**Seven-axis collaborative robot arm: product brief**

**Who needs it**
- Small workshops and training centres that load machines and assemble small goods on a shared bench.
- We sell through dealers. They install the arm, teach the customer and exchange a failed joint on site with hand tools.

**What it must do**
- Carry 3 kg, gripper included.
- Work with the tool pointing straight down and its mounting face at bench level, 680 mm from the base axis. The elbow must be able to move aside meanwhile.
- Turn every joint at 180°/s.
- Return to a taught point within ±0.05 mm.
- Notice contact anywhere along the arm.
- Be led by one hand, with up to 50 N, and with enabling and teaching controls within that hand's reach.
- Hold its pose when power fails.

**Where it works**
- IP54, -20 to 45 °C.
- No separate control cabinet, and no cables along the outside of the arm.
- One 48 V DC supply of 720 W, placed off the arm.
- ISO 10218-1 and ISO/TS 15066 apply.

**What it must fit**
- Bench: four M8 bolts on a 180 mm circle.
- Base within 240 x 300 mm, cable entry included but not the cable.
- Tools: ISO 9409-1 size 50 face, 63 mm outside, 31.5 H7 recess, 6 H7 pin hole, and six evenly spaced M6 threads with the pin midway between two.
- Tool plug: eight-pin M8, up to 11 mm across.

**Mass**
- At most 25 kg, so that one dealer can mount it.

**Volume and cost**
- 200 arms a year.
- Factory cost at most 9,000 dollars.
- Tooling at most 60,000 dollars in all.

---

**What the brief means in loads**

The payload pulls with 3 x 9.81 = 29.4 N. The shoulder pitch joint, J2, decides the arm: everything beyond it adds torque there. I check it at the brief's 680 mm, and also stretched out level, because a program may send it there.

**1. Three crossing points, and an elbow that stays bent**

Roll and pitch joints alternate. Their axes cross at shoulder, elbow and wrist, so the elbow can swing round the shoulder-wrist line while the tool stands still. Offset axes would allow simpler links, but the elbow would no longer move on a plain circle, and the controller would have more to solve.

The shoulder is 341.5 mm above the bench. Upper arm, forearm and hand measure 394, 366 and 250 mm. With the tool down at 680 mm, the wrist centre lies 91.5 mm below the shoulder and 686 mm from it. The elbow is then still bent by 51°. A shorter arm would be lighter, but would work closer to straight, where the elbow loses its freedom. Full reach is 394 + 366 + 250 = 1010 mm.

**2. Two joint sizes**

| Joint | Holding torque | Rated / peak |
|---|---|---|
| J2, level at full reach | 29.7 N m payload + about 56.7 arm = 86.4 | 87 / 110 |
| J4, payload alone | 29.4 x 0.616 = 18.1 N m | 87 / 110 |
| J5 | as J6, + 1.6 for J6's own offset = 14.5 N m at most | 17.5 / 40 |
| J6 | (3 + 2.26 kg of hand, all taken at the flange) x 9.81 x 0.25 = 12.9 N m at most | 17.5 / 40 |

The arm's own share is an estimate, to be confirmed by weighing. The payload alone is too much for a small module at J4, so J1 to J4 are large and J5 to J7 small. One size throughout would save drawings, but a large module's bought parts weigh about 0.7 kg more. At the wrist that adds 0.7 x 9.81 x 0.76 = 5.2 N m to J2, which has 0.6 left.

**3. Gearing without backlash, with a hole through it**

A planetary gear with one arcminute of play would move the flange 0.29 mm at full reach, and at J1 gravity doesn't take that up. I choose 100:1 strain wave cups, sizes 25 and 17.

- The large motor gives 1.5 x 100 x 0.7 = 105 N m continuously, so its gear's 87 sets the rating. The small motor gives 0.25 x 100 x 0.7 = 17.5 N m.
- 180°/s needs 3000 rpm. The large motor has full torque to 2400 rpm; above that its drive weakens the field.
- A crossed roller bearing carries the tilting load, so the thin cup carries only torque.
- Spring-applied brakes hold 1.5 x 100 = 150 N m and 0.4 x 100 = 40 N m.

**4. Feeling contact after the gear**

Motor current costs nothing to read, but gear friction hides a light touch. A spoked 7075 aluminium disc therefore joins each output to its link. The large one has eight spokes 6.5 x 8 mm, the small one four of 3.5 x 7. Gauges sit on the spokes' middle plane, which tilting doesn't strain. An output encoder of 19 bits resolves 2π x 1010 / 524,288 = 0.012 mm at full reach.

**5. A joint that a dealer can take out**

An outside bolt flange would make the 106 mm barrels wider. Instead, each module's waist slides into the link's lip. Fifteen radial screws clamp it, hidden under a rubber ring. M4 screws at 3.2 N m pull about 4 kN each, so friction holds roughly 15 x 4000 x 0.15 x 0.044 = 396 N m, less what closing the fit takes. Against the 110 N m peak, the loss at the loosest fit must be worked out. Three pins stop the module, and one of them clocks it.

**6. Links that get lighter towards the hand**

Each link is a domed barrel, an oval neck and a round sleeve, in A356 aluminium. Milling from solid can't reach the curved inside. Six die-casting tools would take too much of the tooling budget at 200 arms a year, so the links are cored sand castings. Walls are 4 mm in the first two links, 3.3 in the third and 3.2 beyond. The tool barrel and small housings have bays between their screws for the same reason.

**7. Wires through the middle**

A cable tube that turns with the output runs through each motor, with a 13 mm bore in large joints and 8 mm in small ones. Slit grommets clamp the harness at both ends, so loose single cores take the twist and the plugs don't. The XT30 power plug can't pass the small tube; behind J5 and J6 the power wires part at bullet couplers. The harness is a wearing part.

**8. Control inside the foot**

A 96 x 84 mm controller board sits on the base plate, and each joint has its own drive board. One 6 mm cable brings 48 V. Braking energy goes into a 6.8 ohm resistor on that plate: at 54 V it takes 54² / 6.8 = 429 W. Two stop channels can each remove gate and brake power.

**9. A handle beside the tool**

The grip carries a thumb keypad and, 22 mm along from it, an enabling key on each side. Laid 3.5 mm off the arm, the grip would save about 20 g, but fingers couldn't close round it and could be pinched. It therefore stands 25.5 mm off, as ISO 13854 asks 25 mm for a finger. With 50 N sideways at the keys, the two M4 mounting screws see 50 x 66 / 16 = 206 N each from the turning moment, and the stand-off pulls along them with at most 50 x 47 / 16 = 147 N. At 0.6 N m each clamps with about 750 N, so friction holds only (750 - 147) x 0.15 = 90 N: the curved seat must be shown to carry the rest, or a pin added. The tool socket lies opposite, 37.3 mm from the axis, so an 11 mm plug clears the 63 mm flange by 0.3 mm.

**How it is made**

- Foot, column and links: sand cast with 2 mm of stock at the module bores, then milled, drilled and painted.
- Module housings, caps and flanges: turned aluminium. Shafts and cable tubes: turned 420 stainless steel, with hardened, ground seal tracks.
- Dome covers and handle: printed PA12, since moulds aren't worth their price here. The covers' catches lie along the layers.
- Joint rings and keypad: pressed EPDM.
- Base plate, reader shims and gaskets: laser cut.
- Bought: gears, motors, brakes, bearings, encoders, seals, gauges, sockets and enabling keys.

**Assembly and service**

1. Build each module on the bench, choose its snap rings and encoder shims, draw its harness through and calibrate it.
2. Close the foot with its controller tray.
3. Screw each module to the link that it drives, and press in the stop pins.
4. Working outwards, plug in each limb and set its waist, degreased and dry, into the link before it. Tighten the radial screws crosswise, then stretch the ring over them.
5. Fit the handle, then the dome covers.

To exchange a joint, the dealer peels back the ring, undoes the radial screws, unplugs the limb, unscrews the module from the link that it drives and unplugs its harness from the next board. For J2, J4 and J6 the next joint has to come out too, because its drive board sits out of reach in the neck. Rotor and wave generator are bonded to the shaft, so a worn shaft seal means a new input group.

**Check against the brief**

- 3 kg: met at 680 mm by estimate, with less than 56.7 + 20.0 = 76.7 N m against 87. Level at full reach only 0.6 N m is left; harness, paint or 20 mm of tool overhang can use it up, and then the links beyond J2 must get lighter. With the hand level, J5 bears a load centred up to (17.5 - 14.5) / 29.4 = 0.10 m before the flange. To be tested.
- 680 mm with a free elbow: met, elbow bent 51° and free to swing 163 mm aside.
- 180°/s: to be tested under load. At 3000 rpm J2 has about 105 x 2400 / 3000 = 84 N m, under the 86.4 at full reach: if the test confirms this, J2 needs a faster motor winding or a lighter arm. The planner softens the hardest full-reach moves and keeps total power below 720 W.
- ±0.05 mm: to be tested. Encoder resolution alone doesn't prove it.
- Contact sensing, both safety standards and 50 N guiding: to be tested, pinching round the grip included. Pressed down with 50 N at the keys, level at full reach, J2 would need 86.4 + 50 x 0.92 = 132 N m, above its peak of 110. The controller must therefore let the arm be led only as far out as J2's holding torque and 50 N at the keys stay below 110 N m together; that limit isn't in the model yet. At 680 mm, with the grip's keys 0.09 m beyond the tool's axis, J2 could still need 76.7 + 50 x 0.77 = 115 N m. The 76.7 is an upper bound, so weighing must show whether the limit can leave that reach free; if not, J2 needs more peak torque or a lighter arm.
- Holding without power: met, 150 against 86 N m and 40 against 14.5.
- IP54 and -20 to 45 °C: to be tested.
- No cabinet or outside cables, one 48 V, 720 W supply: met.
- Bench and tool interfaces: met in size, with M8 bolts on 180 mm and a 63 mm face; the recess and pin hole must still get their H7 in the tolerance list. Plug: not shown. An 11 mm plug has only 0.3 mm beside the flange, and the socket's place still needs a tolerance; a tool plate wider than the flange needs a notch there.
- Base: met, 216 x 263 mm with the gland against 240 x 300.
- Mass: 22 kg is specified against 25, but the pieces' masses must still be added up, and the sum confirmed on the scales.
- Exchange with hand tools: to be tested. Three of the joints need a second one taken out, because of the boards inside the necks. That stays open: the necks need an opening to the plugs, or the buyer must be asked.
- Cost and tooling: not costed; before release, quotes must be held against 9,000 and 60,000 dollars. Sand patterns, printed covers and two shared module sizes serve both.

design.py (build123d, millimetres) builds the pieces and their assembly, and ends with product, the parts list, where each made piece names the folder of its shop programs. Its other words: bodies: what moves as one, the first standing still; joins: how the copies of a body hold; joints: a tree, each at 0 in the pose drawn; couples: gears, screws, belts and cables; cables: drawn only; order: each copy with the way it comes from, and how far; show: about six seconds of the product at work; stands: false if it is held, hung or bolted down; mounted: what a wall, door or bench holds; yearly: how many are made in a year; spec: the ratings, loads, sizes and flows of such a product; drives: what moves each axis; tools: tool points with their payload; tolerances: datums, sizes and fits that matter, by piece. Part 1 of 3:

FILE: design.py
"""Habot a seven-axis collaborative arm with a torque sensor in every joint and its controller in the base."""

import math
from bisect import bisect
from collections import defaultdict
from functools import cache
from itertools import accumulate
from types import SimpleNamespace as Sizes

from build123d import *


# ---------------------------------------------------------------- axes
SHOULDER_HEIGHT, UPPER_ARM, FOREARM, HAND = 341.5, 394, 366, 250
POSE = {1: 3, 2: 41, 3: -4, 4: -82, 5: 2, 6: -83, 7: 0}
LIMIT = {1: 170, 2: 120, 3: 170, 4: 120, 5: 170, 6: 120, 7: 360}
RATIO, SPEED, PAYLOAD = 100, 180, 3

# ---------------------------------------------------------------- screws and fits
PITCH = {2: 0.4, 3: 0.5, 4: 0.7, 5: 0.8, 6: 1, 8: 1, 12: 1.5}  # M8 and M12 are fine threads, for sockets and gland
CLEAR = {2: 2.4, 3: 3.4, 4: 4.5, 5: 5.5, 8: 9}
HEAD = {2: 3.8, 3: 5.5, 4: 7, 5: 8.5}
SINK = {3: 6, 4: 7.5}  # counterbores
KEY = {2: 1.5, 3: 2.5, 4: 3, 5: 4}
CONE = 2.24  # a countersunk head, in diameters
PLAY, BOND, GRIP, SLIDE, EDGE = 0.02, 0.025, 0.008, 0.008, 0.4  # on the radius of a pilot, a bonded seat, a tight and a sliding bearing seat; lead-in chamfer
CENTRED, WAVE_PLAY = 0.005, 0.01  # on the radius of the pilots that centre a gear or a module, and of the wave generator's bonded seat
DOWEL, DOWEL_LENGTH, DOWEL_DEPTH = 3, 10, 5
BREAK = 0.3  # on cut edges that a hand meets
BALL_BEARINGS = {"6805": (25, 37, 7), "6803": (17, 26, 5), "6704": (20, 27, 4), "6702": (15, 21, 4), "6700": (10, 15, 4)}

# ---------------------------------------------------------------- joint modules
# A module's z runs to its output; z = 0 is where the dark ring begins. Round sizes are radii.
CLAMP_COUNT, SPLINE_COUNT, MOTOR_COUNT, BRAKE_COUNT, GAUGED_SPOKES = 8, 12, 4, 3, 4
RADIAL_COUNT, RADIAL_PITCH, NECK_ANGLE = 15, 22.5, 90  # the screws through a link's lip; none lies under a pitch link's neck, where no drill or key reaches
MOTOR_START, BRAKE_START, BOARD_START = 45, 30, 90  # where the screw circles begin
STOP_PIN, STOP_PIN_OUT, STOP_PIN_SUNK, STOP_SLOT_ROUND = 5, 3.5, 3, 2.1  # three pins stop a module in its link
STOP_SLOTS = {NECK_ANGLE + steps * RADIAL_PITCH: STOP_PIN + play for steps, play in ((0, 0.04), (5.5, 1), (10.5, 1))}  # angle and width, between the screws: the close slot clocks the module
TUBE_STEP, SNAP_PLAY, SNAP_LAND = 0.5, 0.05, 1.2  # the cable tube's shoulders; the snap ring behind the front bearing, whose thickness is chosen in steps of 0.05 to leave this play at most
SHAFT_RING, SHAFT_GROOVE = (1.5, 0.6), (0.4, 1)  # the snap ring before that bearing: width and thickness, chosen likewise; its groove's depth and width
REAR_LIP = 0.8  # behind the cable tube's bearing
BRAKE_HUB, BRAKE_HUB_FLAT, BRAKE_HUB_LENGTH, BRAKE_FLOAT = 2.5, 1.25, 8, 0.05  # the hub's wall, round and at its four flats; the disc slides on them
CLAMP_THICK, PINCH, WASHER_THICK, CAP_THICK, CAP_PILOT, MOTOR_FLANGE, MID_WALL = 2.5, 0.15, 2, 8, 1.5, 3.5, 6
SPLINE_PILOT, SENSOR_PILOT, WAVE_WASHER, BRAKE_PILOT = 3, 2, 0.8, 4
THIN_WALL, WEB, RIB, HEAD_RIB = 1.5, 2, 7, 8  # what stays where housings are turned down or pocketed for lightness; ribs for an M3 thread and for its head
WAIST_BACK, SPLINE_FLANGE = 1.5, 6  # the small gear housing's neck lies between its waist and the flange for the circular spline
SHIM, COLLAR, HUB_GAP = 0.2, 3.1, 0.3  # friction shims; the flange's collar behind the bearing; air between flange and sensor, so that they clamp its ring
ENCODER_RADIUS, ENCODER_SPLIT, ENCODER_THICK, ENCODER_GAP, ENCODER_ROOM, ENCODER_TIGHT = 15, 11.5, 2, 0.5, 9, 0.006
ENCODER_BORE = ENCODER_RADIUS + 0.8
ENCODER_SHIM = 0.5  # chosen from 0.1 to 1 in steps of 0.05: one lays the motor's ring flush with the output's, the other sets the reader's gap to 0.4
READER_THICK, READER_SCREW_RADIUS, READER_ANGLE, READER_SPREAD, REAR_FLOOR = 3.1, 13, 30, 32, 5
BOARD_RADIUS, BOARD_HOLE, BOARD_SCREW_RADIUS, BOARD_THICK, BOARD_LIFT = 32, 7, 21, 1.6, 4
BOARD_FLAT, BOARD_FLATS = 28.5, (38, 128, 324)  # where leads come round the drive board's edge
BRIDGE_LEGS, BRIDGE_ROWS, GAP_PAD = (-24.5, -18.3, -12.1), (8.8, 1.5), (16, 13, 3)  # the drive's six transistors; in a large joint a pad cools them on the rear cap
LEAD_HOLE, LEAD_ANGLES = 6, {"motor": 335, "thermistor": 70, "brake": 106}
MOTOR_WINDOW, ENCODER_WINDOW, ENCODER_LEAD_RADIUS = (15, LEAD_HOLE), (9, 3.5), 13.6  # they pass an MR30 plug, 11.9 x 5.2, and a six-way JST SH, 7 x 2.8
GAUGE_THICK, GAUGE_LENGTH, GAUGE_HALF, AMPLIFIER, WINDOW_CORNER, SPOKE_END = 0.3, 2, 1.5, (4.5, 7, 2), 2.1, 8
GROMMET_LENGTH, GROMMET_TIGHT, GROMMET_NECK = 12, 0.2, 3.5  # a grommet is so much larger than its seat, and its holes smaller than their leads
LEAD_SLEEVE, COUPLER = (5, 6.2, 3), (4, 18)
POWER_WIRE, SIGNAL_CABLE, SIGNAL_LEAD, THIN_WIRE, TOOL_LEAD, SOCKET_LEAD, SUPPLY_CABLE, SUPPLY_CORE = 2, 2, 1.2, 1, 1.5, 2.4, 6, 2.4
HARNESS, GAUGE_PLACE = {"red": (-2, 1), "black": (0.4, 2.2), "blue": (-0.5, -2.2)}, (2.4, -0.2)  # 48 V, 0 V, the signals and the gauges' lead, in the cable tube


def joint_module(**sizes):
    """A module's sizes, with the radii and levels that follow from them."""
    m = Sizes(**sizes)
    m.skirt, m.rim_screws, m.body, m.groove = m.skin - 3, m.skin - 6, m.skin - 9, m.skin - 1.5
    m.inner, m.outer, m.roller_width = m.roller[0] / 2, m.roller[1] / 2, m.roller[2]
    m.hub, m.can = m.inner + 3, m.stator + THIN_WALL
    m.spoke_root, m.spoke_tip = m.hub + 2, m.skirt - SPOKE_END
    m.radial_z = m.ring / 2 - 0.25
    m.roller_back = m.ring + m.reach
    m.roller_front = m.roller_back + m.roller_width
    m.sensor_back = m.roller_front + 4.5
    m.sensor_front = m.sensor_back + m.sensor_thick
    m.cup_z = m.roller_back - 4
    m.spline_front = m.cup_z - m.cup_depth
    m.spline_back = m.spline_front - m.spline_width
    m.cap_back = m.spline_back - CAP_THICK
    m.front_bearing_z = m.spline_back - 5.5 - BALL_BEARINGS[m.front_bearing][2]
    m.stack_front = m.cap_back - CAP_PILOT - 1 - m.overhang
    m.stack_back = m.stack_front - m.stack
    m.wall_front = m.stack_back - m.overhang - 1
    m.brake_front = m.wall_front - MID_WALL
    m.brake_back = m.brake_front - m.brake_length
    m.floor_front = m.brake_back - ENCODER_ROOM
    m.floor_back, m.reader_z = m.floor_front - REAR_FLOOR, m.floor_front + ENCODER_SHIM
    m.board_z, m.tube_bearing_z = m.floor_back - BOARD_LIFT, m.floor_back + REAR_LIP
    m.tube = BALL_BEARINGS[m.tube_bearing][0] / 2
    m.journal, m.rear_journal = BALL_BEARINGS[m.front_bearing][0] / 2, BALL_BEARINGS[m.rear_bearing][0] / 2
    m.cap_boss = m.front_bearing_z - SNAP_PLAY - m.snap_ring[1] - SNAP_LAND
    m.rear_bearing_z = m.wall_front - BALL_BEARINGS[m.rear_bearing][2]
    m.washer_z, m.hub_back = m.rear_bearing_z - WAVE_WASHER, m.brake_front - BRAKE_HUB_LENGTH
    m.nose, m.tail = m.journal - 0.5, m.rear_journal - 0.25
    return m


LARGE = joint_module(
    name="Large", skin=53, ring=11, reach=6, screw=4, radial_length=14, radial_thread=8, roller=(45, 70, 10), clamp_screws=39, sensor_thick=8, spokes=8, spoke=6.5, rim_count=16, rim_length=14,
    gear=25, spline=42.5, spline_width=10, spline_screws=37.5, spline_length=20, cup=31.5, cup_depth=21.8, cup_room=32.5,
    boss=20, boss_bore=10, boss_thick=5, boss_screws=15, boss_count=8, boss_length=16, hub_screws=17,
    stator=35, air_gap=25.5, rotor_bore=20, stack=22, overhang=5, rotor_land=3, bay_corner=5.4, motor_screws=40.5, phase_wire=1.6,
    front_bearing="6805", rear_bearing="6704", tube_bearing="6702", seal=(25, 32, 4), tube_seal=(16, 22, 3), snap_ring=(2, 1.2), snap_depth=0.5, snap_width=1.5, shaft_bore=8.4, tube_bore=6.5,
    brake=28, brake_length=13, brake_screws=24, rated=87, peak=110, gear_torque=87, motor_torque=1.5, brake_torque=1.5)
SMALL = joint_module(
    name="Small", skin=43, ring=10, reach=2, screw=3, radial_length=12, radial_thread=6, roller=(30, 55, 10), clamp_screws=30.75, sensor_thick=7, spokes=4, spoke=3.5, rim_count=8, rim_length=12,
    gear=17, spline=30, spline_width=6.5, spline_screws=27, spline_length=16, cup=21.5, cup_depth=21.4, cup_room=24,
    boss=13.6, boss_bore=6.5, boss_thick=3.5, boss_screws=9.5, boss_count=6, boss_length=12, hub_screws=11,
    stator=25, air_gap=17.5, rotor_bore=13, stack=8, overhang=4, rotor_land=2, bay_corner=3.4, motor_screws=30.75, phase_wire=1.2,
    front_bearing="6803", rear_bearing="6702", tube_bearing="6700", seal=(17, 23, 4), tube_seal=(11, 17, 4), snap_ring=(2, 1.2), snap_depth=1, snap_width=2.5, shaft_bore=5.9, tube_bore=4,
    brake=23, brake_length=12, brake_screws=20, rated=17.5, peak=40, gear_torque=24, motor_torque=0.25, brake_torque=0.4)
# The outer links are cast thin and the modules are pocketed, so that J2 holds the level arm and the full payload within its rating.
# The large motor gives its full torque to 2400 rpm; its drive weakens the field for the 3000 rpm of full speed.
MODULES = {1: LARGE, 2: LARGE, 3: LARGE, 4: LARGE, 5: SMALL, 6: SMALL, 7: SMALL}

# ---------------------------------------------------------------- links
# A link's origin is its pitch joint's centre; y runs to its dome and z to its roll joint.
# face: the barrel's open end; dome, crown: where the dome begins, and its height; rows: z, from y, to y, half width;
# blend: from y, to y and the angle to each side at which the neck runs into the barrel;
# seat, rim: how far its thick rings run on behind the zero of the module that it holds
LINKS = {
    1: Sizes(radius=53, wall=4, seat=8, rim=10, face=-14, dome=77, crown=25, blend=(-12, 89, 55),
             rows=[(143, -53, 53, 53), (128, -53, 53, 53), (113, -49, 54, 49), (98, -38, 56, 42), (84, -20, 61, 35), (70, -9, 69, 33)]),
    2: Sizes(radius=53, wall=4, seat=8, rim=10, face=25, dome=82, crown=25, blend=(27, 95, 57),
             rows=[(228, -53, 53, 53), (200, -53, 54, 53), (160, -54, 60, 52), (130, -51, 68, 48), (112, -40, 74, 44), (96, -14, 79, 40), (82, 10, 83, 37), (68, 24, 87, 36)]),
    3: Sizes(radius=53, wall=3.3, seat=4, rim=8, face=-12, dome=78, crown=25, blend=(-10, 90, 53),
             rows=[(155, -53, 53, 53), (135, -53, 53, 53), (116, -52, 53, 51), (101, -42, 56, 43), (86, -20, 61, 33), (70, -7, 68, 30)]),
    4: Sizes(radius=53, wall=3.2, seat=0, rim=10, face=23, dome=79, crown=25, blend=(25, 92, 52),
             rows=[(212, -43, 43, 43), (190, -43, 44, 43), (150, -44, 51, 44), (120, -44, 61, 44), (103, -35, 68, 41), (88, -10, 76, 35), (77, 12, 80, 31), (66, 23, 85, 31)]),
    5: Sizes(radius=43, wall=3.2, seat=0, rim=8, face=-8, dome=80, crown=20, blend=(-6, 87, 52),
             rows=[(144, -43, 43, 43), (122, -43, 43, 43), (102, -42, 45, 41), (87, -30, 49, 34), (73, -10, 56, 26), (59, -2, 64, 24)]),
    6: Sizes(radius=43, wall=3.2, seat=3, rim=8, face=18, dome=61, crown=20, blend=(20, 71, 55),
             rows=[(180, -43, 43, 43), (155, -43, 43, 43), (120, -44, 45, 43), (98, -42, 50, 41), (83, -26, 56, 36), (71, 1, 61, 31), (58, 17, 65, 29)]),
}
AROUND, ALONG, SUNK = 32, 22, 0.25  # a neck's stations; how far its blend ends under the barrel's skin
STOCK, RIM_THREAD, TAPER = 2, 7, 10  # cast stock, and the thick rings at a link's ends
RIM_BAY, RIM_BAY_CORNER, LINK_BAYS = 11.5, 5.4, 39  # bays between a small torque sensor's screws: width, corners, and their outer radius in a link
SEAM_ANGLE, COVER_LAND, COVER_LEDGE, COVER_WALL, COVER_GAP = 38, 4.5, 9, 2.2, 0.2  # flush covers in the domes
CATCHES, CATCH_WIDTH, CATCH_THICK, CATCH_DEPTH, BARB = 4, 16, 1.4, 8, 0.6
CATCH_PRELOAD, CATCH_SLIT, COVER_SPIGOT = 0.25, 1, 3.5  # the barbs draw the cover onto its seat, and a spigot between them centres it
FOAM, FOAM_WIDTH, FOAM_ROOM, SEAM_LAND = 2, 2.5, 1.4, 0.3  # the covers' gaskets, the depth of the seat for gasket and rim, and the land round it
MARK_LENGTH, MARK_WIDTH, MARK_DEPTH, MARK_AT = 13, 4, 1.5, 30  # zeroing slots at J6 and J7
DOT, DOT_DEPTH, DOT_FROM_RING = 2, 0.6, 4  # zeroing dots: a pair across each ring, in line when the arm stands upright
BASE_RING, BASE_TRIM, BASE_PROUD, BASE_SHIFT = 25, 6, 0.5, 7  # J1's band and red trim; its module sits higher by the shift
LIP_RELIEF = 1.5  # a chamfer on the fixed link gives the ring's sealing lip room
TOOL_RING, TOOL_TRIM, TRIM_NOTCH = 12, 5, (0.5, 6)  # the notch in J7's red trim: depth and width

# ---------------------------------------------------------------- base
RIM_RADIUS, RIM_HEIGHT, FOOT_RADIUS, FOOT_TOP_RADIUS, FOOT_HEIGHT = 108, 7, 93, 76, 39
PANEL_ANGLE, PANEL_SUNK, PANEL_RIM = 29, 4, 101  # the sunk panel at the front
ANCHOR_RADIUS, ANCHOR_POCKET = 90, 18  # four M8 bolts with ISO 7089 washers on a 180 circle
BOX_HALF, BOX_BACK, BOX_HEIGHT, BOX_DRAFT, BOX_SLOPE, BOX_ROUND, BOX_WALL = 52, 152, 59, 4, 14, 9, 7
BOX_BLEND = (22, 10)  # the radius with which the cone runs into the box's sides, at the rim and at the top
SOCKET_Y, SOCKET_HEIGHTS, SOCKET_FACE, RECESS_WIDTH, RECESS_MARGIN = 112, (19, 38), 48, 22, 9
GLAND_HEIGHT, GLAND_FACE, GLAND_SPOT = 34, 140, 20
FOOT_ROOM, DECK, DECK_HOLE, COLUMN_SCREWS, COLUMN_COUNT = 73, 8, 54, 61, 6
PLATE_RADIUS, PLATE_HALF, PLATE_BACK, PLATE_THICK, PLATE_SUNK, PLATE_CORNER = 82, 48.5, 148.5, 3, 4.7, 8
GASKET, SQUEEZE = 1.5, 0.3
PLATE_Z = PLATE_SUNK - GASKET + SQUEEZE - PLATE_THICK
PLATE_SCREW_RADIUS, PLATE_SCREW_ANGLES, PLATE_BACK_SCREWS = 77, range(130, 450, 40), [(-42, 142.5), (0, 143.5), (42, 142.5)]  # round the foot and along the back of the box
COLUMN_TOP = SHOULDER_HEIGHT - LINKS[1].rows[0][0] - BASE_RING - BASE_TRIM
COLUMN_ROWS = [(74, FOOT_HEIGHT), (67, 66), (60, 100), (55, 135), (52.5, COLUMN_TOP)]
COLUMN_WALL, COLUMN_SEAT, COLUMN_FLANGE, COLUMN_SPIGOT, SPIGOT_PLAY = 4.5, 15, 14, 4, 0.1
O_RING, CORD, GROOVE_WIDTH, GROOVE_DEPTH = 133, 2, 3, 1.5  # under the column, outside its screws
CONTROLLER, CONTROLLER_SCREWS, CONTROLLER_LIFT = (96, 84), (86, 74), 8
BALLAST_Y, BALLAST, BALLAST_FEET, BALLAST_FOOT, BALLAST_TAGS = -52, (50, 14, 15), (39.7, 21.4), 2, 35  # the braking resistor: body, screws, tags
THERMOSTAT_AT, THERMOSTAT, THERMOSTAT_TAB, THERMOSTAT_PINS = (-6, -65.2), (12, 10, 4.5), (6, 1.3), 19  # its TO-220 thermostat: screw, body, tab, pins' end

# ---------------------------------------------------------------- tool end, in the J7 module's coordinates
TOOL_LENGTH, TOOL_ROUND, TOOL_WALL, TOOL_ROOM = 53, 6, 4, 28.5
FLANGE_Z = SMALL.ring + TOOL_LENGTH
FLANGE_RADIUS, FLANGE_THICK, FLANGE_SUNK, FLANGE_SPIGOT = 31.5, 6, 4, 29  # ISO 9409-1-50, with six M6
FLANGE_RECESS, FLANGE_RECESS_DEPTH, FLANGE_CIRCLE, FLANGE_COUNT, FLANGE_THREAD, FLANGE_PIN = 15.75, 6, 25, 6, 6, 6
FLANGE_O_RING, FLANGE_CORD, FLANGE_GROOVE = 55, 1.5, 2.1  # in a three-cornered groove at the spigot's end
FLANGE_SCREWS, FLANGE_SCREW_ANGLES = 24, (30, 150, 210, 330)  # from inside
TOOL_FRONT = FLANGE_Z - FLANGE_THICK
TOOL_FLOOR = TOOL_FRONT - FLANGE_SUNK - TOOL_WALL
SEAT_INSIDE, SEAT_RELIEF = SMALL.rim_screws - 4.5, 1  # the barrel bears on the torque sensor's rim only
TOOL_BAYS, TOOL_SOLID, FLOOR_WINDOW = 39.5, (90, 270), (9, 25, 120, 12)  # its bays' outer radius; none at socket and handle; its floor's windows: radii, pitch and rib
TOOL_BAY_FLOOR = TOOL_FRONT - FLANGE_SUNK - WEB
NOTCH_WIDTH, NOTCH_BACK, NOTCH_FLOOR, TOOL_SOCKET = 22, 30.6, 43, 37.3  # an M8 plug of up to 11 across passes the flange
TOOL_BOARD_RADIUS, TOOL_BOARD_SCREWS, TOOL_BOARD_LIFT = 19, 14, 3
GRIP_ROWS = [(43, 85.5, 21, 17), (-70, 92, 26, 21)]  # z, distance from the axis, half width, half height; fingers have 25 mm between grip and arm
GRIP_FRONT, GRIP_WALL, KEYPAD_Z, KEYPAD_TILT = GRIP_ROWS[0][0], 2.5, -50, 34
NOSE_FRONT, NOSE_SLOPE, NOSE_OUT = 54, -4, 103
NOSE_FLANK = [(25, 30), (20.5, 48), (20.5, 70), (19.5, 87)]  # half width, distance from the axis
TONGUE_BACK, TONGUE_WEB, BULKHEAD, HANDLE_SCREW_X, HANDLE_SCREW_Z, HANDLE_SEAT, HANDLE_LEAD_Z = 22, 26, 6, 8, 38, 49, 45
KEYPAD_RADIUS, KEYPAD_THICK, KEY_CIRCLE, KEY_RADIUS, KEY_HEIGHT = 23.5, 2, 12, 4, 0.8
KEYPAD_SEAT, KEYPAD_BOARD_RADIUS, KEYPAD_BOARD_FLAT, KEYPAD_BOARD_PLAY, KEYPAD_BOARD_DEPTH, KEYPAD_SCREWS = 21.5, 17.5, 15.3, 0.4, 7, 14
SIDE_KEY_LENGTH, SIDE_KEY_WIDTH, SIDE_KEY_Z = 34, 18, -28
SIDE_KEY_DEPTH, SIDE_KEY_PLAY = 7, 0.3  # each enabling key stands on the floor of a pocket
HANDLE_HOLE, HANDLE_WAY, LEAD_SEAL = 7, (8, 5), 7.7  # JST SH plugs, 5 x 2.8 end on, pass the holes and the way through the mount

# ---------------------------------------------------------------- sockets on the boards
# Where a socket's mouth lies on its board, the way it faces (None: away from the board) and its height above the board's upper face.
DRIVE_SOCKETS = {"power in": (10, -17.5, 0, 2.5), "power out": (0.6, 14.5, 270, 2.5), "motor": (-18.5, 3, 90, 2.5), "brake": (24, -8.6, 0, 1.7),
                 "signals in": (19.5, 14, 38, 1.5), "signals out": (11.2, -2.7, 180, 1.5),
                 "gauges": (8.2, 7.4, 222, 1.5), "thermistor": (24.9, 9.1, 20, -3.1), "encoder": (20.1, 18.9, 38, -3.1)}
POWER_PITCH, MOTOR_PITCH = 5, 3.5  # XT30 and MR30 contacts
BOX_SOCKETS = {"network": "D, 4 pins, Ethernet", "stop": "A, 8 pins, two-channel emergency stop and mode key, brake release button",  # no plug fits another's socket
               "service": "A, 4 pins, RS-485 and 48 V rescue supply", "guard": "B, 5 pins, two-channel guard"}
CONTROLLER_SOCKETS = {"supply": (0, 41, 90, 4), "power out": (0, 12, None, 10), "signals out": (14, 12, None, 4.5), "ballast": (0, -36, None, 11), "thermostat": (12, -30, None, 4.5),
                      "network": (32, 41, 90, 2.2), "stop": (17, 41, 90, 2.2), "service": (-32, 41, 90, 2.2), "guard": (-21, 41, 90, 2.2)}
TOOL_SOCKETS = {"signals in": (2, 1.5, 40, 1.5), "tool": (0, -16.5, 270, 1.5), "handle": (0, 16.5, 90, 1.5)}
KEYPAD_SOCKETS = {"handle": (0, 0.8, None, -4.5), "right key": (0, 6.5, None, -4.5), "left key": (0, 12.2, None, -4.5)}


# ================================================================ sketches and cutters
def circle_of(radius, count, start=0):
    """Places on a screw circle."""
    return [polar(radius, start + 360 * i / count) for i in range(count)]


def polar(radius, angle):
    return radius * math.cos(math.radians(angle)), radius * math.sin(math.radians(angle))


def corners(profile):
    """A turned profile's points (radius, z); a third number chamfers that corner."""
    points = []
    for before, point, after in zip([profile[-1], *profile], profile, [*profile[1:], profile[0]]):
        here = Vector(point[:2])
        sides = [here + (Vector(other[:2]) - here).normalized() * point[2] for other in (before, after)] if len(point) > 2 else [here]
        points += [(p.X, p.Y) for p in sides]
    return points


def section(profile):
    """A half section, to revolve about z."""
    return Face(Wire.make_polygon([(r, 0, z) for r, z in corners(profile)]))


def rod(diameter, top, bottom):
    return Solid.make_cylinder(diameter / 2, top - bottom, Plane.XY.offset(bottom))


def stepped(*points):
    """A cutter about z, from its outline."""
    return Solid.revolve(section([(0, points[0][1]), *points, (0, points[-1][1])]), 360, Axis.Z)


def drill_depth(size, depth):
    return depth + 1.6 * PITCH[size]


def tapped(size, depth):
    """A blind thread below z = 0, with its tap drill."""
    core = (size - PITCH[size]) / 2
    return stepped((size / 2, 0.3), (size / 2, -depth), (core, -depth), (core, -drill_depth(size, depth)))


def counterbored(size, sink, depth):
    return stepped((SINK[size] / 2, 0), (SINK[size] / 2, -sink), (CLEAR[size] / 2, -sink), (CLEAR[size] / 2, -depth))


def countersunk(size, depth):
    head, hole = CONE * size / 2, CLEAR[size] / 2
    return stepped((head + 1, 1), (hole, hole - head), (hole, -depth))


def broken_mouth(diameter):
    """The chamfer on a hole's mouth at z = 0."""
    return stepped((diameter / 2 + BREAK + 1, 1), (diameter / 2 - 0.5, -BREAK - 0.5))


def down(places, z):
    """Places whose screws point down from z."""
    return [Pos(x, y, z) for x, y in places]


def up(places, z):
    return [Pos(x, y, z) * Rot(180, 0, 0) for x, y in places]


def inward(radius, angles, z):
    """Places whose screws point at the axis."""
    return [Rot(0, 0, angle) * Pos(radius, 0, z) * Rot(0, 90, 0) for angle in angles]


def at(places, cutter):
    return [place * cutter for place in places]


def radial_angles():
    return [NECK_ANGLE + (i + 1) * RADIAL_PITCH for i in range(RADIAL_COUNT)]


def radial_places(m, groove=None):
    """The countersunk screws under a dark ring; their heads lie just under the groove's floor."""
    return inward((groove or m.groove) - 0.3, radial_angles(), m.radial_z)


def stop_pin_z(m):
    return m.ring - 0.5 - STOP_PIN_SUNK


def stop_pin_holes(m):
    return inward(m.body, STOP_SLOTS, stop_pin_z(m))


def stop_slots(m):
    """The floors of the slots in a link's lip, on which a module's pins stop."""
    with BuildSketch(Plane.XY.offset(stop_pin_z(m) - STOP_PIN / 2)) as slots:
        for angle, width in STOP_SLOTS.items():
            with Locations(Rot(0, 0, angle) * Pos(m.body, 0)):
                RectangleRounded(2 * (STOP_PIN_OUT + STOP_SLOT_ROUND), width, STOP_SLOT_ROUND)
    return slots.sketch


def zero_dot(radius, angle, z):
    return inward(radius, [angle], z)[0]


def rim_circle(m):
    return circle_of(m.rim_screws, m.rim_count, 180 / m.rim_count)


def clamp_circle(m):
    return circle_of(m.clamp_screws, CLAMP_COUNT)


def spline_circle(m):
    return circle_of(m.spline_screws, SPLINE_COUNT)


def boss_circle(m):
    return circle_of(m.boss_screws, m.boss_count)


def hub_circle(m):
    return circle_of(m.hub_screws, m.boss_count, 180 / m.boss_count)


def motor_circle(m):
    return circle_of(m.motor_screws, MOTOR_COUNT, MOTOR_START)


def brake_circle(m):
    return circle_of(m.brake_screws, BRAKE_COUNT, BRAKE_START)


def board_circle(start=BOARD_START):
    return circle_of(BOARD_SCREW_RADIUS, BRAKE_COUNT, start)


def board_frame(m):
    """The drive board faces the rear."""
    return Pos(0, 0, m.board_z) * Rot(0, 0, BOARD_START) * Rot(180, 0, 0)


def reader_lead():
    return polar(ENCODER_LEAD_RADIUS, READER_ANGLE)


def reader_window(z):
    return Pos(*reader_lead(), z) * Rot(0, 0, READER_ANGLE)


def oval(length, width):
    """A slot along y."""
    with BuildSketch() as slot:
        SlotOverall(length, width, rotation=90)
    return slot.sketch


def bays(inside, outside, pitch, angles, rib, corner):
    """Pockets in a ring, one at each angle, between ribs that lie a pitch apart."""
    with BuildSketch() as ring:
        Circle(outside)
        Circle(inside, mode=Mode.SUBTRACT)
        with Locations(Rot(0, 0, pitch / 2), Rot(0, 0, -pitch / 2)):
            Rectangle(2 * outside, rib, align=(Align.MIN, Align.CENTER), mode=Mode.SUBTRACT)
        fillet(ring.vertices().filter_by(lambda v: abs(v.Y) > 1), corner)
    with BuildSketch() as pockets:
        with Locations([Rot(0, 0, angle) for angle in angles]):
            add(ring.faces().sort_by(SortBy.AREA)[0])
    return pockets.sketch


def bays_between(inside, outside, count, start, rib, corner):
    """A bay between each two screws of a circle."""
    pitch = 360 // count
    return bays(inside, outside, pitch, [start + pitch * (i + 0.5) for i in range(count)], rib, corner)


def open_bays(m, inside, rim, count, start, rib):
    """Bays that run out through a rim."""
    return bays_between(inside, rim + 1.5 * m.bay_corner, count, start, rib, m.bay_corner)


def rim_bays(outside, *solid):
    """The bays between the screws of a small torque sensor; none at its dowel, nor at the angles that stay solid."""
    pitch = 360 // SMALL.rim_count
    return bays(outside - RIM_BAY, outside, pitch, [angle for angle in range(pitch, 360, pitch) if angle not in solid], RIB, RIM_BAY_CORNER)


def reader_screws():
    return [polar(READER_SCREW_RADIUS, READER_ANGLE + side * READER_SPREAD) for side in (-1, 1)]


# ================================================================ joint module: made pieces
def gear_housing_profile(m):
    front, back, out = m.roller_front - PINCH, m.spline_front - SPLINE_PILOT, m.body - CENTRED
    rear = [(out, back, EDGE)] if m is LARGE else [(out, WAIST_BACK, EDGE), (m.spline + THIN_WALL, WAIST_BACK), (m.spline + THIN_WALL, back, EDGE)]
    return [(m.outer, front, EDGE), (out, front, EDGE), *rear, (m.spline + CENTRED, back, 0.3), (m.spline + CENTRED, m.spline_front),
            (m.cup_room, m.spline_front), (m.cup_room, m.roller_back), (m.outer, m.roller_back)]


def housing_neck(m):
    """Radius, rear and front flank of the small housing's neck; the circular spline's threads run out into it."""
    return m.spline_screws - CLEAR[m.screw] / 2, m.spline_front + SPLINE_FLANGE, WAIST_BACK


def housing_bays(m):
    """Between the clamp screws of the small housing."""
    return open_bays(m, m.clamp_screws, m.body, CLAMP_COUNT, 0, RIB)


def relief(radius, rear, front):
    """All that lies outside a turned neck."""
    return make_ring(2 * radius, 2 * LARGE.skin, front - rear, rear)


def spline_thread(m):
    return m.spline_length - m.spline_width - (CAP_THICK - m.screw - 0.5) + 1.5


CLAMP_THREAD, MOTOR_THREAD, BOARD_THREAD, BRAKE_THREAD, BRAKE_SCREW_LENGTH = 6.5, 5.4, 7.5, 5, 25


def make_gear_housing(m):
    """Holds the crossed roller bearing and the circular spline; radial screws draw the link's lip onto its waist, and their blind threads keep the grease in."""
    with BuildPart() as housing:
        revolve(section(gear_housing_profile(m)), Axis.Z)
        if m is SMALL:
            add(relief(*housing_neck(m)), mode=Mode.SUBTRACT)
            extrude(Pos(0, 0, m.roller_back) * housing_bays(m), m.roller_width, mode=Mode.SUBTRACT)
        add(at(down(clamp_circle(m), m.roller_front - PINCH), tapped(3, CLAMP_THREAD)), mode=Mode.SUBTRACT)
        add(at(up(spline_circle(m), m.spline_front), tapped(m.screw, spline_thread(m))), mode=Mode.SUBTRACT)
        add(at(inward(m.body, radial_angles(), m.radial_z), tapped(m.screw, m.radial_thread)), mode=Mode.SUBTRACT)
        add(at(stop_pin_holes(m), rod(STOP_PIN, 1, STOP_PIN_OUT - DOWEL_LENGTH)), mode=Mode.SUBTRACT)
    return housing.part


def make_bearing_clamp(m):
    with BuildPart() as clamp:
        with BuildSketch():
            Circle(m.body - 0.2)
            Circle(m.outer - 4, mode=Mode.SUBTRACT)
            with Locations(clamp_circle(m)):
                Circle(CLEAR[3] / 2, mode=Mode.SUBTRACT)
        extrude(amount=CLAMP_THICK)
    return clamp.part


def flange_front(m):
    return m.roller_front - SENSOR_PILOT - HUB_GAP


def flange_back(m):
    return m.cup_z - m.boss_thick + 1


def output_flange_profile(m):
    shoulder, seat = m.roller_back - SHIM, m.cup_z + SHIM
    return [(m.tube, flange_front(m), EDGE), (m.inner, flange_front(m), EDGE), (m.inner, shoulder), (m.hub, shoulder), (m.hub, shoulder - COLLAR),
            (m.boss, shoulder - COLLAR), (m.boss, seat), (m.boss_bore - CENTRED, seat), (m.boss_bore - CENTRED, flange_back(m), 0.3), (m.tube, flange_back(m), 0.2)]


def make_output_flange(m):
    """Carries the flexspline behind it and the torque sensor before it, with the bearing's inner ring between."""
    with BuildPart() as flange:
        revolve(section(output_flange_profile(m)), Axis.Z)
        with Locations(boss_circle(m) + hub_circle(m)):
            Hole(m.screw / 2)
    return flange.part


def make_flexspline_plate(m):
    with BuildPart() as plate:
        with BuildSketch():
            Circle(m.boss)
            Circle(m.tube + 1, mode=Mode.SUBTRACT)
            with Locations(boss_circle(m)):
                Circle(CLEAR[m.screw] / 2, mode=Mode.SUBTRACT)
        extrude(amount=WASHER_THICK)
    return plate.part


def torque_sensor_profile(m):
    pilot, out = m.roller_front - SENSOR_PILOT, m.skirt - PLAY
    return [(m.tube, m.sensor_front, 1), (out, m.sensor_front, 0.6), (out, m.sensor_back, EDGE), (m.hub, m.sensor_back), (m.hub, m.roller_front + SHIM),
            (m.inner - PLAY, m.roller_front + SHIM), (m.inner - PLAY, pilot, EDGE), (m.tube, pilot, EDGE)]


def sensor_windows(m):
    with BuildSketch() as windows:
        Circle(m.spoke_tip)
        Circle(m.spoke_root, mode=Mode.SUBTRACT)
        with PolarLocations(m.skirt / 2, m.spokes):
            Rectangle(m.skirt, m.spoke, mode=Mode.SUBTRACT)
        fillet(windows.vertices(), WINDOW_CORNER)
    return windows.sketch


def make_torque_sensor(m):
    """A hub and a rim, joined by spokes that bear the link's torque and tilting moment; four of them carry the gauges."""
    with BuildPart() as sensor:
        revolve(section(torque_sensor_profile(m)), Axis.Z)
        extrude(Pos(0, 0, m.sensor_back) * sensor_windows(m), m.sensor_thick, mode=Mode.SUBTRACT)
        add(at(down(hub_circle(m), m.sensor_front), counterbored(m.screw, m.screw + 0.5, 20)), mode=Mode.SUBTRACT)
        with Locations(rim_circle(m)):
            Hole(CLEAR[3] / 2)
        with Locations((m.rim_screws, 0)):
            Hole(DOWEL / 2 + 0.05)
    return sensor.part


def front_cap_profile(m):
    seat, lip, pilot, web = BALL_BEARINGS[m.front_bearing][1] / 2 - GRIP, m.spline_back + SPLINE_PILOT, m.cap_back - CAP_PILOT, m.spline_back - 4.5
    rim = [(m.body - 0.2, lip)] if m is LARGE else [(m.spline + THIN_WALL, lip), (m.spline + THIN_WALL, m.spline_back), (m.body - 0.2, m.spline_back, EDGE)]
    return [(m.spline + CENTRED, lip, 0.3), *rim, (m.body - 0.2, m.cap_back, EDGE), (m.stator - PLAY, m.cap_back), (m.stator - PLAY, pilot, EDGE),
            (seat + 3, pilot), (seat + 3, m.cap_boss), (seat, m.cap_boss, EDGE), (seat, web - 1), (m.journal + 2.5, web - 1), (m.journal + 2.5, web),
            (m.seal[1] / 2, web), (m.seal[1] / 2, m.spline_back - 0.5, EDGE), (m.cup + 1, m.spline_back - 0.5), (m.cup + 1, m.spline_back), (m.spline + CENTRED, m.spline_back)]


def snap_groove(m):
    """Radius, rear flank and width of the groove behind the front bearing. It runs on under the bearing; in the small bore so far that a stylus reaches its flank."""
    return BALL_BEARINGS[m.front_bearing][1] / 2 + m.snap_depth, m.front_bearing_z - SNAP_PLAY - m.snap_ring[1], m.snap_width


def cap_channel(m):
    """Inner and outer radius and the floor of the channel between the front cap's bearing boss and its screws."""
    return BALL_BEARINGS[m.front_bearing][1] / 2 - GRIP + 3, m.spline_screws - SINK[m.screw] / 2 - 1, m.spline_back - 0.5 - WEB


def front_cap_bays(m):
    """The small cap's rim is cut back between the motor housing's screws, as deep as its counterbores: the bays, and their depth."""
    return open_bays(m, m.spline + THIN_WALL, m.body, MOTOR_COUNT, MOTOR_START, HEAD_RIB), m.screw + 0.5


def make_front_cap(m):
    """Holds the outer shaft seal and, before a snap ring, the motor's front bearing."""
    (radius, flank, width), (inside, outside, floor) = snap_groove(m), cap_channel(m)
    with BuildPart() as cap:
        revolve(section(front_cap_profile(m)), Axis.Z)
        add(make_ring(2 * inside, 2 * outside, floor - m.cap_boss, m.cap_boss), mode=Mode.SUBTRACT)
        if m is SMALL:
            pockets, depth = front_cap_bays(m)
            extrude(Pos(0, 0, m.cap_back) * pockets, depth, mode=Mode.SUBTRACT)
        add(rod(2 * radius, flank + width, flank), mode=Mode.SUBTRACT)
        add(at(up(spline_circle(m), m.cap_back - CAP_PILOT), counterbored(m.screw, CAP_PILOT + m.screw + 0.5, CAP_PILOT + CAP_THICK)), mode=Mode.SUBTRACT)
        add(at(up(motor_circle(m), m.cap_back), tapped(3, MOTOR_THREAD)), mode=Mode.SUBTRACT)
    return cap.part


def motor_housing_profile(m):
    seat, back, flange, lip = BALL_BEARINGS[m.rear_bearing][1] / 2 + SLIDE, m.brake_back - BRAKE_PILOT, m.cap_back - MOTOR_FLANGE, m.washer_z
    bore = m.stator + BOND
    return [(bore, m.cap_back, EDGE), (m.body - 0.2, m.cap_back, EDGE), (m.body - 0.2, flange), (m.can, flange), (m.can, back, EDGE), (m.stator, back, EDGE),
            (m.stator, m.brake_front), (seat - 1.5, m.brake_front), (seat - 1.5, lip), (seat, lip), (seat, m.wall_front, EDGE),
            (m.stator - 1, m.wall_front), (m.stator - 1, m.stack_back), (bore, m.stack_back)]


def lead_level(m, name):
    return m.brake_back + LEAD_HOLE / 2 + 0.5 if name == "brake" else m.wall_front + LEAD_HOLE / 2 + 0.3


def lead_holes(m):
    """Where the leads of the thermistor and the brake leave the housing."""
    return [inward(m.can, [LEAD_ANGLES[name]], lead_level(m, name))[0] for name in ("thermistor", "brake")]


def motor_window(m):
    return inward(m.can, [LEAD_ANGLES["motor"]], lead_level(m, "motor"))[0]


def wall_bays(m):
    """Between the brake's screws; their floors keep its dust from the motor."""
    return bays_between(BALL_BEARINGS[m.rear_bearing][1] / 2 + WEB, m.stator - 1.5, BRAKE_COUNT, BRAKE_START, RIB, m.bay_corner)


def flange_bays(m):
    """They leave four ears of the small motor housing's flange."""
    return open_bays(m, m.can + 0.3, m.body, MOTOR_COUNT, MOTOR_START, HEAD_RIB)


def make_motor_housing(m):
    """The stator lies before its middle wall and the brake behind it."""
    with BuildPart() as housing:
        revolve(section(motor_housing_profile(m)), Axis.Z)
        extrude(Pos(0, 0, m.wall_front) * wall_bays(m), WEB - MID_WALL, mode=Mode.SUBTRACT)
        if m is SMALL:
            extrude(Pos(0, 0, m.cap_back) * flange_bays(m), -MOTOR_FLANGE, mode=Mode.SUBTRACT)
        with Locations(motor_circle(m)):
            Hole(CLEAR[3] / 2)
        add(at(down(brake_circle(m), m.wall_front), rod(3, 0, -MID_WALL)), mode=Mode.SUBTRACT)
        add(at(lead_holes(m), rod(LEAD_HOLE, 1, -4.5)), mode=Mode.SUBTRACT)
        extrude(motor_window(m) * oval(*MOTOR_WINDOW), -LEAD_HOLE, mode=Mode.SUBTRACT)
    return housing.part


def rear_cap_profile(m):
    seat, pilot, out = BALL_BEARINGS[m.tube_bearing][1] / 2 - GRIP, m.brake_back - BRAKE_PILOT - 1, m.stator - PLAY
    room, waist = ENCODER_BORE, m.brake_screws + 4.5
    return [(room, m.brake_back), (out, m.brake_back, EDGE), (out, pilot), (waist, pilot), (waist, m.floor_back, EDGE), (seat - 1, m.floor_back),
            (seat - 1, m.tube_bearing_z), (seat, m.tube_bearing_z), (seat, m.floor_front, EDGE), (room, m.floor_front)]


def brake_sink(m):
    return m.brake_front + BRAKE_THREAD - BRAKE_SCREW_LENGTH - m.floor_back

def rear_cap_bays(m):
    """The small rear cap is cut away between its six screws, up to its pilot: the bays, and their depth."""
    return open_bays(m, ENCODER_BORE + THIN_WALL, m.stator, 2 * BRAKE_COUNT, BRAKE_START, HEAD_RIB), m.brake_back - BRAKE_PILOT - 1 - m.floor_back


def make_rear_cap(m):
    """Houses the encoders and carries the drive board; the bearing that steadies the cable tube is shut in between its lip and the reader."""
    with BuildPart() as cap:
        revolve(section(rear_cap_profile(m)), Axis.Z)
        if m is SMALL:
            pockets, depth = rear_cap_bays(m)
            extrude(Pos(0, 0, m.floor_back) * pockets, depth, mode=Mode.SUBTRACT)
        add(at(up(brake_circle(m), m.floor_back), counterbored(3, brake_sink(m), m.brake_back - m.floor_back)), mode=Mode.SUBTRACT)
        add(at(up(board_circle(), m.floor_back), tapped(3, BOARD_THREAD)), mode=Mode.SUBTRACT)
        with Locations(down(reader_screws(), m.floor_front)):
            Hole(CLEAR[2] / 2)
        extrude(reader_window(m.floor_back) * oval(*ENCODER_WINDOW), REAR_FLOOR, mode=Mode.SUBTRACT)
    return cap.part


def make_reader_shim():
    """An open ring under the encoders' reader, with its gap at the lead; it is cut in each of its thicknesses."""
    with BuildPart() as shim:
        with BuildSketch():
            Circle(ENCODER_RADIUS + 0.4)
            Circle(LARGE.tube + 2, mode=Mode.SUBTRACT)
            with Locations(reader_screws()):
                Circle(CLEAR[2] / 2, mode=Mode.SUBTRACT)
            with Locations(reader_window(0)):
                Rectangle(ENCODER_RADIUS, ENCODER_WINDOW[1], mode=Mode.SUBTRACT)
        extrude(amount=ENCODER_SHIM)
    return shim.part


def shaft_end(m):
    return m.brake_back - ENCODER_GAP - ENCODER_THICK


def journal_end(m):
    """Just short of the rear bearing's face, so that the brake's hub stops on the bearing."""
    return m.rear_bearing_z + 0.2


def motor_shaft_profile(m):
    nose, seat = m.nose - WAVE_PLAY, m.rotor_bore - BOND
    return [(m.shaft_bore, m.spline_front, 0.3), (nose, m.spline_front, EDGE), (nose, m.spline_back + 0.3), (m.journal, m.spline_back + 0.3, 0.15), (m.journal, m.front_bearing_z),
            (m.journal + 1.4, m.front_bearing_z), (m.journal + 1.4, m.stack_front), (seat, m.stack_front, EDGE), (seat, m.stack_back),
            (seat + 1, m.stack_back), (seat + 1, m.stack_back - 1.5), (m.rear_journal + 1, m.stack_back - 1.5), (m.rear_journal + 1, m.wall_front),
            (m.rear_journal, m.wall_front), (m.rear_journal, journal_end(m)), (m.tail, journal_end(m)), (m.tail, shaft_end(m), 0.3), (m.shaft_bore, shaft_end(m))]


FLAT = 0.5  # driving flats on the motor shaft


def shaft_flats(m):
    """For the wave generator and the brake's hub: distance from the axis, and from where to where."""
    return [(m.nose - FLAT, m.spline_back + 0.3, m.spline_front), (m.tail - FLAT, shaft_end(m), journal_end(m))]


def shaft_neck(m):
    """Radius, rear and front flank of the neck between the two lands on which the rotor is bonded."""
    return m.rear_journal + 1, m.stack_back + m.rotor_land, m.stack_front - m.rotor_land


def shaft_groove(m):
    """Radius, rear and front flank of the groove before the front bearing; it runs on under the bearing's edge."""
    flank = m.front_bearing_z + BALL_BEARINGS[m.front_bearing][2] + SNAP_PLAY + SHAFT_RING[1]
    return m.journal - SHAFT_GROOVE[0], flank - SHAFT_GROOVE[1], flank


def make_motor_shaft(m):
    with BuildPart() as shaft:
        revolve(section(motor_shaft_profile(m)), Axis.Z)
        add(relief(*shaft_neck(m)), mode=Mode.SUBTRACT)
        add(relief(*shaft_groove(m)), mode=Mode.SUBTRACT)
        for x, back, front in shaft_flats(m):
            with Locations((x, 0, back)):
                Box(2, 12, front - back, align=(Align.MIN, Align.CENTER, Align.MIN), mode=Mode.SUBTRACT)
    return shaft.part


def tube_seats(m):
    """The cable tube's ground rounds, each as radius, from and to: for encoder ring and bearing, for the seal, and for the flange."""
    ring = shaft_end(m) - ENCODER_GAP
    return [(m.tube, m.floor_back, ring), (m.tube + TUBE_STEP - PLAY, ring, flange_back(m)), (m.tube - PLAY, flange_back(m), flange_front(m))]


def cable_tube_profile(m):
    (rear, end, ring), (body, _, shoulder), (front, _, start) = tube_seats(m)
    return [(m.tube_bore, start, 0.3), (front, start, 0.3), (front, shoulder), (body, shoulder), (body, ring, 0.15), (rear, ring), (rear, end, 0.3), (m.tube_bore, end, 0.3)]


def make_cable_tube(m):
    """Keeps the harness off the motor shaft, and brings the output's angle to the rear."""
    with BuildPart() as tube:
        revolve(section(cable_tube_profile(m)), Axis.Z)
    return tube.part


def make_drive_board():
    with BuildPart() as board:
        with BuildSketch():
            Circle(BOARD_RADIUS)
            Circle(BOARD_HOLE, mode=Mode.SUBTRACT)
            with Locations(board_circle(0)):
                Circle(1.6, mode=Mode.SUBTRACT)
            with Locations([Rot(0, 0, angle) * Pos(BOARD_FLAT, 0) for angle in BOARD_FLATS]):
                Rectangle(5, BOARD_RADIUS, align=(Align.MIN, Align.CENTER), mode=Mode.SUBTRACT)
        extrude(amount=BOARD_THICK)
    return board.part


# ================================================================ bought pieces
def make_ring(bore, outside, width, z=0, edge=0):
    """A bearing ring, seal, spacer or washer, by its diameters; edge chamfers its rim or, if negative, its bore."""
    with BuildPart() as ring:
        with BuildSketch(Plane.XY.offset(z)):
            Circle(outside / 2)
            Circle(bore / 2, mode=Mode.SUBTRACT)
        extrude(amount=width)
        if edge:
            chamfer([e for e in ring.edges().filter_by(GeomType.CIRCLE) if e.radius == (bore if edge < 0 else outside) / 2], abs(edge))
    return ring.part


def make_inner_ring(bore, outside, width):
    return make_ring(bore, bore + 0.32 * (outside - bore), width, edge=-0.25)


def make_outer_ring(bore, outside, width):
    return make_ring(bore + 0.34 * (outside - bore), outside, width, edge=0.25)


def make_roller_inner_ring(m):
    return make_ring(2 * m.inner, m.inner + m.outer - 2.5, m.roller_width, edge=-0.3)


def make_roller_outer_ring(m):
    return make_ring(m.inner + m.outer - 2.3, 2 * m.outer, m.roller_width, edge=0.3)


def make_wave_washer(m):
    """Drawn flat, as it is pressed."""
    outside = BALL_BEARINGS[m.rear_bearing][1]
    return make_ring(outside - 3.5, outside - 0.3, WAVE_WASHER)


def make_snap_ring(m):
    """A flat ring without lugs, as it lies in its groove; its gap is left out"""
    radius, flank, _ = snap_groove(m)
    return make_ring(2 * (radius - m.snap_ring[0]), 2 * radius, m.snap_ring[1], flank)


def make_shaft_ring(m):
    """Holds the shaft in its front bearing when the wave generator thrusts to the rear. It has no lugs; its gap is left out"""
    radius, _, flank = shaft_groove(m)
    return make_ring(2 * radius, 2 * (radius + SHAFT_RING[0]), SHAFT_RING[1], flank - SHAFT_RING[1])


def make_flexspline_shim(m):
    """Diamond-coated foil: it triples the grip of the flexspline's screws."""
    with BuildPart() as shim:
        with BuildSketch(Plane.XY.offset(m.cup_z)):
            Circle(m.boss)
            Circle(m.boss_bore + 0.2, mode=Mode.SUBTRACT)
            with Locations(boss_circle(m)):
                Circle(CLEAR[m.screw] / 2, mode=Mode.SUBTRACT)
        extrude(amount=SHIM)
    return shim.part


def make_hub_shim(m):
    """The same foil on each side of the bearing's inner ring, through which the torque goes from flange to sensor."""
    return make_ring(2 * m.inner + 0.4, 2 * m.hub, SHIM)


def make_circular_spline(m):
    with BuildPart() as spline:
        with BuildSketch(Plane.XY.offset(m.spline_back)):
            Circle(m.spline)
            Circle(m.cup + 0.3, mode=Mode.SUBTRACT)  # the fine teeth are drawn as smooth faces
            with Locations(spline_circle(m)):
                Circle(CLEAR[m.screw] / 2, mode=Mode.SUBTRACT)
        extrude(amount=m.spline_width)
        chamfer(spline.edges().filter_by(GeomType.CIRCLE).group_by(SortBy.RADIUS)[-1], 0.3)
    return spline.part


def make_flexspline(m):
    """The small one is ordered with its boss bored out to 13, for the cable tube."""
    z, r, t = m.cup_z, m.cup, m.cup / 40
    with BuildPart() as cup:
        revolve(section([(m.boss_bore, z, 0.25), (m.boss, z), (m.boss, z - t / 2), (r, z - t / 2, 3 * t), (r, m.spline_back), (r - t, m.spline_back),
                         (r - t, z - 1.5 * t, 2.4 * t), (m.boss, z - 1.5 * t), (m.boss, z - m.boss_thick), (m.boss_bore, z - m.boss_thick)]), Axis.Z)
        with Locations(boss_circle(m)):
            Hole(CLEAR[m.screw] / 2)
    return cup.part


def flatted_bore(radius, play=0):
    with BuildSketch() as bore:
        Circle(radius + play)
        with Locations((radius - FLAT + PLAY, 0)):
            Rectangle(2, 2 * radius, align=(Align.MIN, Align.CENTER), mode=Mode.SUBTRACT)
    return bore.sketch


def tube_seal_z(m):
    return m.spline_front + 1.5


def make_wave_generator(m):
    """Ordered with a rigid hub, bored for the hollow shaft and for the seal on the cable tube. Its oval is drawn round"""
    back, front, r, seal = m.spline_back + 0.3, m.spline_front, 0.955 * m.cup, m.tube_seal[1] / 2
    floor, end = tube_seal_z(m), tube_seal_z(m) + m.tube_seal[2]
    with BuildPart() as plug:
        revolve(section([(0, back + 0.3), (m.nose - 0.05, back + 0.3), (m.nose + 0.25, back), (r, back), (r, front, EDGE), (0.92 * r, front), (0.92 * r, front - 2), (0.8 * r, front - 2), (0.8 * r, front),
                         (m.nose + 2.5, front), (m.nose + 2.5, end, EDGE), (seal, end, EDGE), (seal, floor), (m.shaft_bore, floor), (m.shaft_bore, front), (0, front)]), Axis.Z)
        extrude(Pos(0, 0, back) * flatted_bore(m.nose), m.spline_width, mode=Mode.SUBTRACT)
    return plug.part


def make_stator(m):
    return make_ring(2 * m.air_gap, 2 * m.stator, m.stack, m.stack_back, edge=0.2)


def make_winding(m):
    """One of the stator's two potted end windings."""
    with BuildPart() as winding:
        revolve(section([(m.air_gap + 0.5, 0), (m.stator - 2, 0), (m.stator - 2, m.overhang, 1), (m.air_gap + 0.5, m.overhang, 1)]), Axis.Z)
    return winding.part


def make_rotor(m):
    return make_ring(2 * m.rotor_bore, 2 * m.air_gap - 1.2, m.stack, m.stack_back, edge=-0.2)


def make_brake_body(m):
    """Friction plate, three sleeves, armature and coil."""
    with BuildPart() as brake:
        with BuildSketch(Plane.XY.offset(m.brake_back)):
            Circle(m.brake)
            Circle(m.tail + 3, mode=Mode.SUBTRACT)
        extrude(amount=m.brake_length)
        with BuildSketch(Plane.XY.offset(m.brake_front - 1.5)):
            Circle(m.brake + 1)
            with Locations(brake_circle(m)):
                Circle(2.5, mode=Mode.SUBTRACT)
        extrude(amount=-2.7, mode=Mode.SUBTRACT)
        with Locations(down(brake_circle(m), m.brake_front)):
            Hole(CLEAR[3] / 2)
    return brake.part


def brake_drive(m, play=0):
    """The brake hub's outline: a round with four flats."""
    with BuildSketch() as drive:
        Circle(m.tail + BRAKE_HUB + play)
        Rectangle(2 * (m.tail + BRAKE_HUB_FLAT + play), 2 * (m.tail + BRAKE_HUB_FLAT + play), rotation=45, mode=Mode.INTERSECT)
    return drive.sketch


def ring_shim(m):
    return 2 * m.tail + 0.5, 2 * m.tail + 4.5, ENCODER_SHIM


def make_brake_hub(m):
    """Keyed by the shaft's flat, between the rear bearing's inner ring and the encoder ring."""
    back = m.hub_back
    with BuildPart() as hub:
        extrude(Pos(0, 0, back) * brake_drive(m), BRAKE_HUB_LENGTH - 0.5)
        add(rod(2 * m.rear_journal + 1.8, m.rear_bearing_z, back))
        extrude(Pos(0, 0, back) * flatted_bore(m.tail, PLAY), m.rear_bearing_z - back, mode=Mode.SUBTRACT)
    return hub.part


def make_brake_disc(m):
    """Floats on the hub's flats, so that the armature presses it onto the friction plate and both linings bear; drawn released."""
    with BuildPart() as disc:
        with BuildSketch(Plane.XY.offset(m.brake_front - 4.1)):
            Circle(m.brake_screws - 3)
            add(brake_drive(m, BRAKE_FLOAT), mode=Mode.SUBTRACT)
        extrude(amount=2.5)
    return disc.part


def make_motor_encoder_ring(m):
    """Its track stands round the output ring, so that one reader sees both. Warmed to 80 C, its neck is pressed on up to the shim behind the brake's hub, and a puller draws it off."""
    z, track, hub, bore = shaft_end(m), shaft_end(m) - ENCODER_GAP - ENCODER_THICK, m.hub_back - ENCODER_SHIM, m.tail - ENCODER_TIGHT
    with BuildPart() as ring:
        revolve(section([(bore, hub, 0.3), (m.tail + 2, hub), (m.tail + 2, z + ENCODER_THICK), (ENCODER_RADIUS, z + ENCODER_THICK), (ENCODER_RADIUS, track),
                         (ENCODER_SPLIT + 0.3, track), (ENCODER_SPLIT + 0.3, z), (bore, z)]), Axis.Z)
    return ring.part


def make_output_encoder_ring(m):
    """Warmed to 80 C and pressed on up to the cable tube's shoulder; its neck runs through the reader."""
    z, out, bore = shaft_end(m) - ENCODER_GAP, ENCODER_SPLIT - 0.3, m.tube - ENCODER_TIGHT
    with BuildPart() as ring:
        revolve(section([(bore, z, 0.1), (out, z), (out, z - ENCODER_THICK), (m.tube + 1, z - ENCODER_THICK), (m.tube + 1, m.reader_z), (bore, m.reader_z)]), Axis.Z)
    return ring.part


def make_encoder_reader(m):
    with BuildPart() as reader:
        with BuildSketch(Plane.XY.offset(m.reader_z)):
            Circle(ENCODER_RADIUS + 0.4)
            Circle(m.tube + 1.5, mode=Mode.SUBTRACT)
            with Locations(reader_screws()):
                Circle(1, mode=Mode.SUBTRACT)
        extrude(amount=READER_THICK)
    return reader.part


def make_strain_gauges(m):
    """Two full bridges and their amplifiers on one foil. Its tabs fold down both flanks of four spokes, where the root's fillet ends and the spoke bends most.
    They put the gauges on the middle plane, which the link's tilting moment doesn't strain."""
    root, depth = math.sqrt((m.spoke_root + WINDOW_CORNER) ** 2 - (m.spoke / 2 + WINDOW_CORNER) ** 2), m.sensor_thick / 2 + GAUGE_HALF
    with BuildPart() as foil:
        with BuildSketch(Plane.XY.offset(m.sensor_front)):
            Circle(m.hub + 1.5)
            with PolarLocations(m.hub, GAUGED_SPOKES):
                Rectangle(root - m.hub, m.spoke - 1, align=(Align.MIN, Align.CENTER))
            with PolarLocations(root, GAUGED_SPOKES):
                Rectangle(GAUGE_LENGTH, m.spoke, align=(Align.MIN, Align.CENTER))
            Circle(m.hub - 3.5, mode=Mode.SUBTRACT)
        extrude(amount=GAUGE_THICK)
        with BuildSketch(Plane.XY.offset(m.sensor_front + GAUGE_THICK)):
            with PolarLocations(root + GAUGE_LENGTH / 2, GAUGED_SPOKES), GridLocations(0, m.spoke + GAUGE_THICK, 1, 2):
                Rectangle(GAUGE_LENGTH, GAUGE_THICK)
        extrude(amount=-GAUGE_THICK - depth)
        with Locations((m.hub - 1.2, 0, m.sensor_front)):
            Box(*AMPLIFIER, align=(Align.CENTER, Align.CENTER, Align.MIN))
    return foil.part


def lead_grips():
    """A tight hole for each lead of the harness."""
    with BuildSketch() as holes:
        with Locations(*HARNESS.values()):
            Circle((POWER_WIRE - GROMMET_TIGHT) / 2)
        with Locations(GAUGE_PLACE):
            Circle((SIGNAL_LEAD - GROMMET_TIGHT) / 2)
    return holes.sketch


def make_harness_grommet(m):
    """Slit to each hole; it clamps the leads in the torque sensor's bore, so that the twist stays in the cable tube."""
    with BuildPart() as grommet:
        with BuildSketch():
            Circle(m.tube + GROMMET_TIGHT / 2)
            add(lead_grips(), mode=Mode.SUBTRACT)
        extrude(amount=GROMMET_LENGTH)
    return grommet.part


def make_board_grommet():
    """Slit to each hole; it clamps the leads at the cable tube's fixed end, so that no twist reaches the plugs."""
    rim, top, waist = BOARD_HOLE + 0.6, BOARD_THICK, BOARD_HOLE + GROMMET_TIGHT / 2
    with BuildPart() as grommet:
        revolve(section([(0, -GROMMET_NECK), (BOARD_HOLE - 0.6, -GROMMET_NECK), (rim, -0.5), (rim, 0), (waist, 0), (waist, top), (rim, top), (rim, top + 0.5),
                         (BOARD_HOLE - 0.6, top + 0.5), (BOARD_HOLE - 3, 0), (0, 0)]), Axis.Z)
        extrude(lead_grips(), -GROMMET_NECK, mode=Mode.SUBTRACT)
    return grommet.part


def make_window_grommet(window, opening, thick):
    """Slit, so that it goes round a lead whose plug has passed."""
    with BuildPart() as grommet:
        with BuildSketch():
            add(oval(*(size + GROMMET_TIGHT for size in window)))
            add(opening, mode=Mode.SUBTRACT)
        extrude(amount=thick)
    return grommet.part


def make_motor_sleeve():
    return make_window_grommet(MOTOR_WINDOW, oval(*(size - 1 for size in MOTOR_WINDOW)), LEAD_SLEEVE[2])


def make_encoder_sleeve():
    return make_window_grommet(ENCODER_WINDOW, Circle(SIGNAL_LEAD), REAR_FLOOR)


def make_thermostat():
    """A bimetal switch in a TO-220 case; the origin lies under its screw."""
    tab, thick = THERMOSTAT_TAB
    with BuildPart() as switch:
        Box(tab, THERMOSTAT[1], thick, align=(Align.CENTER, Align.CENTER, Align.MIN))
        Hole(CLEAR[3] / 2)
        with Locations((tab / 2, 0)):
            Box(*THERMOSTAT, align=(Align.MIN, Align.CENTER, Align.MIN))
        with Locations([(THERMOSTAT_PINS, side * POWER_PITCH / 2, THERMOSTAT[2] / 2) for side in (-1, 1)]):
            Box(THERMOSTAT_PINS - tab, 1, 0.5, align=(Align.MAX, Align.CENTER, Align.CENTER))
    return switch.part
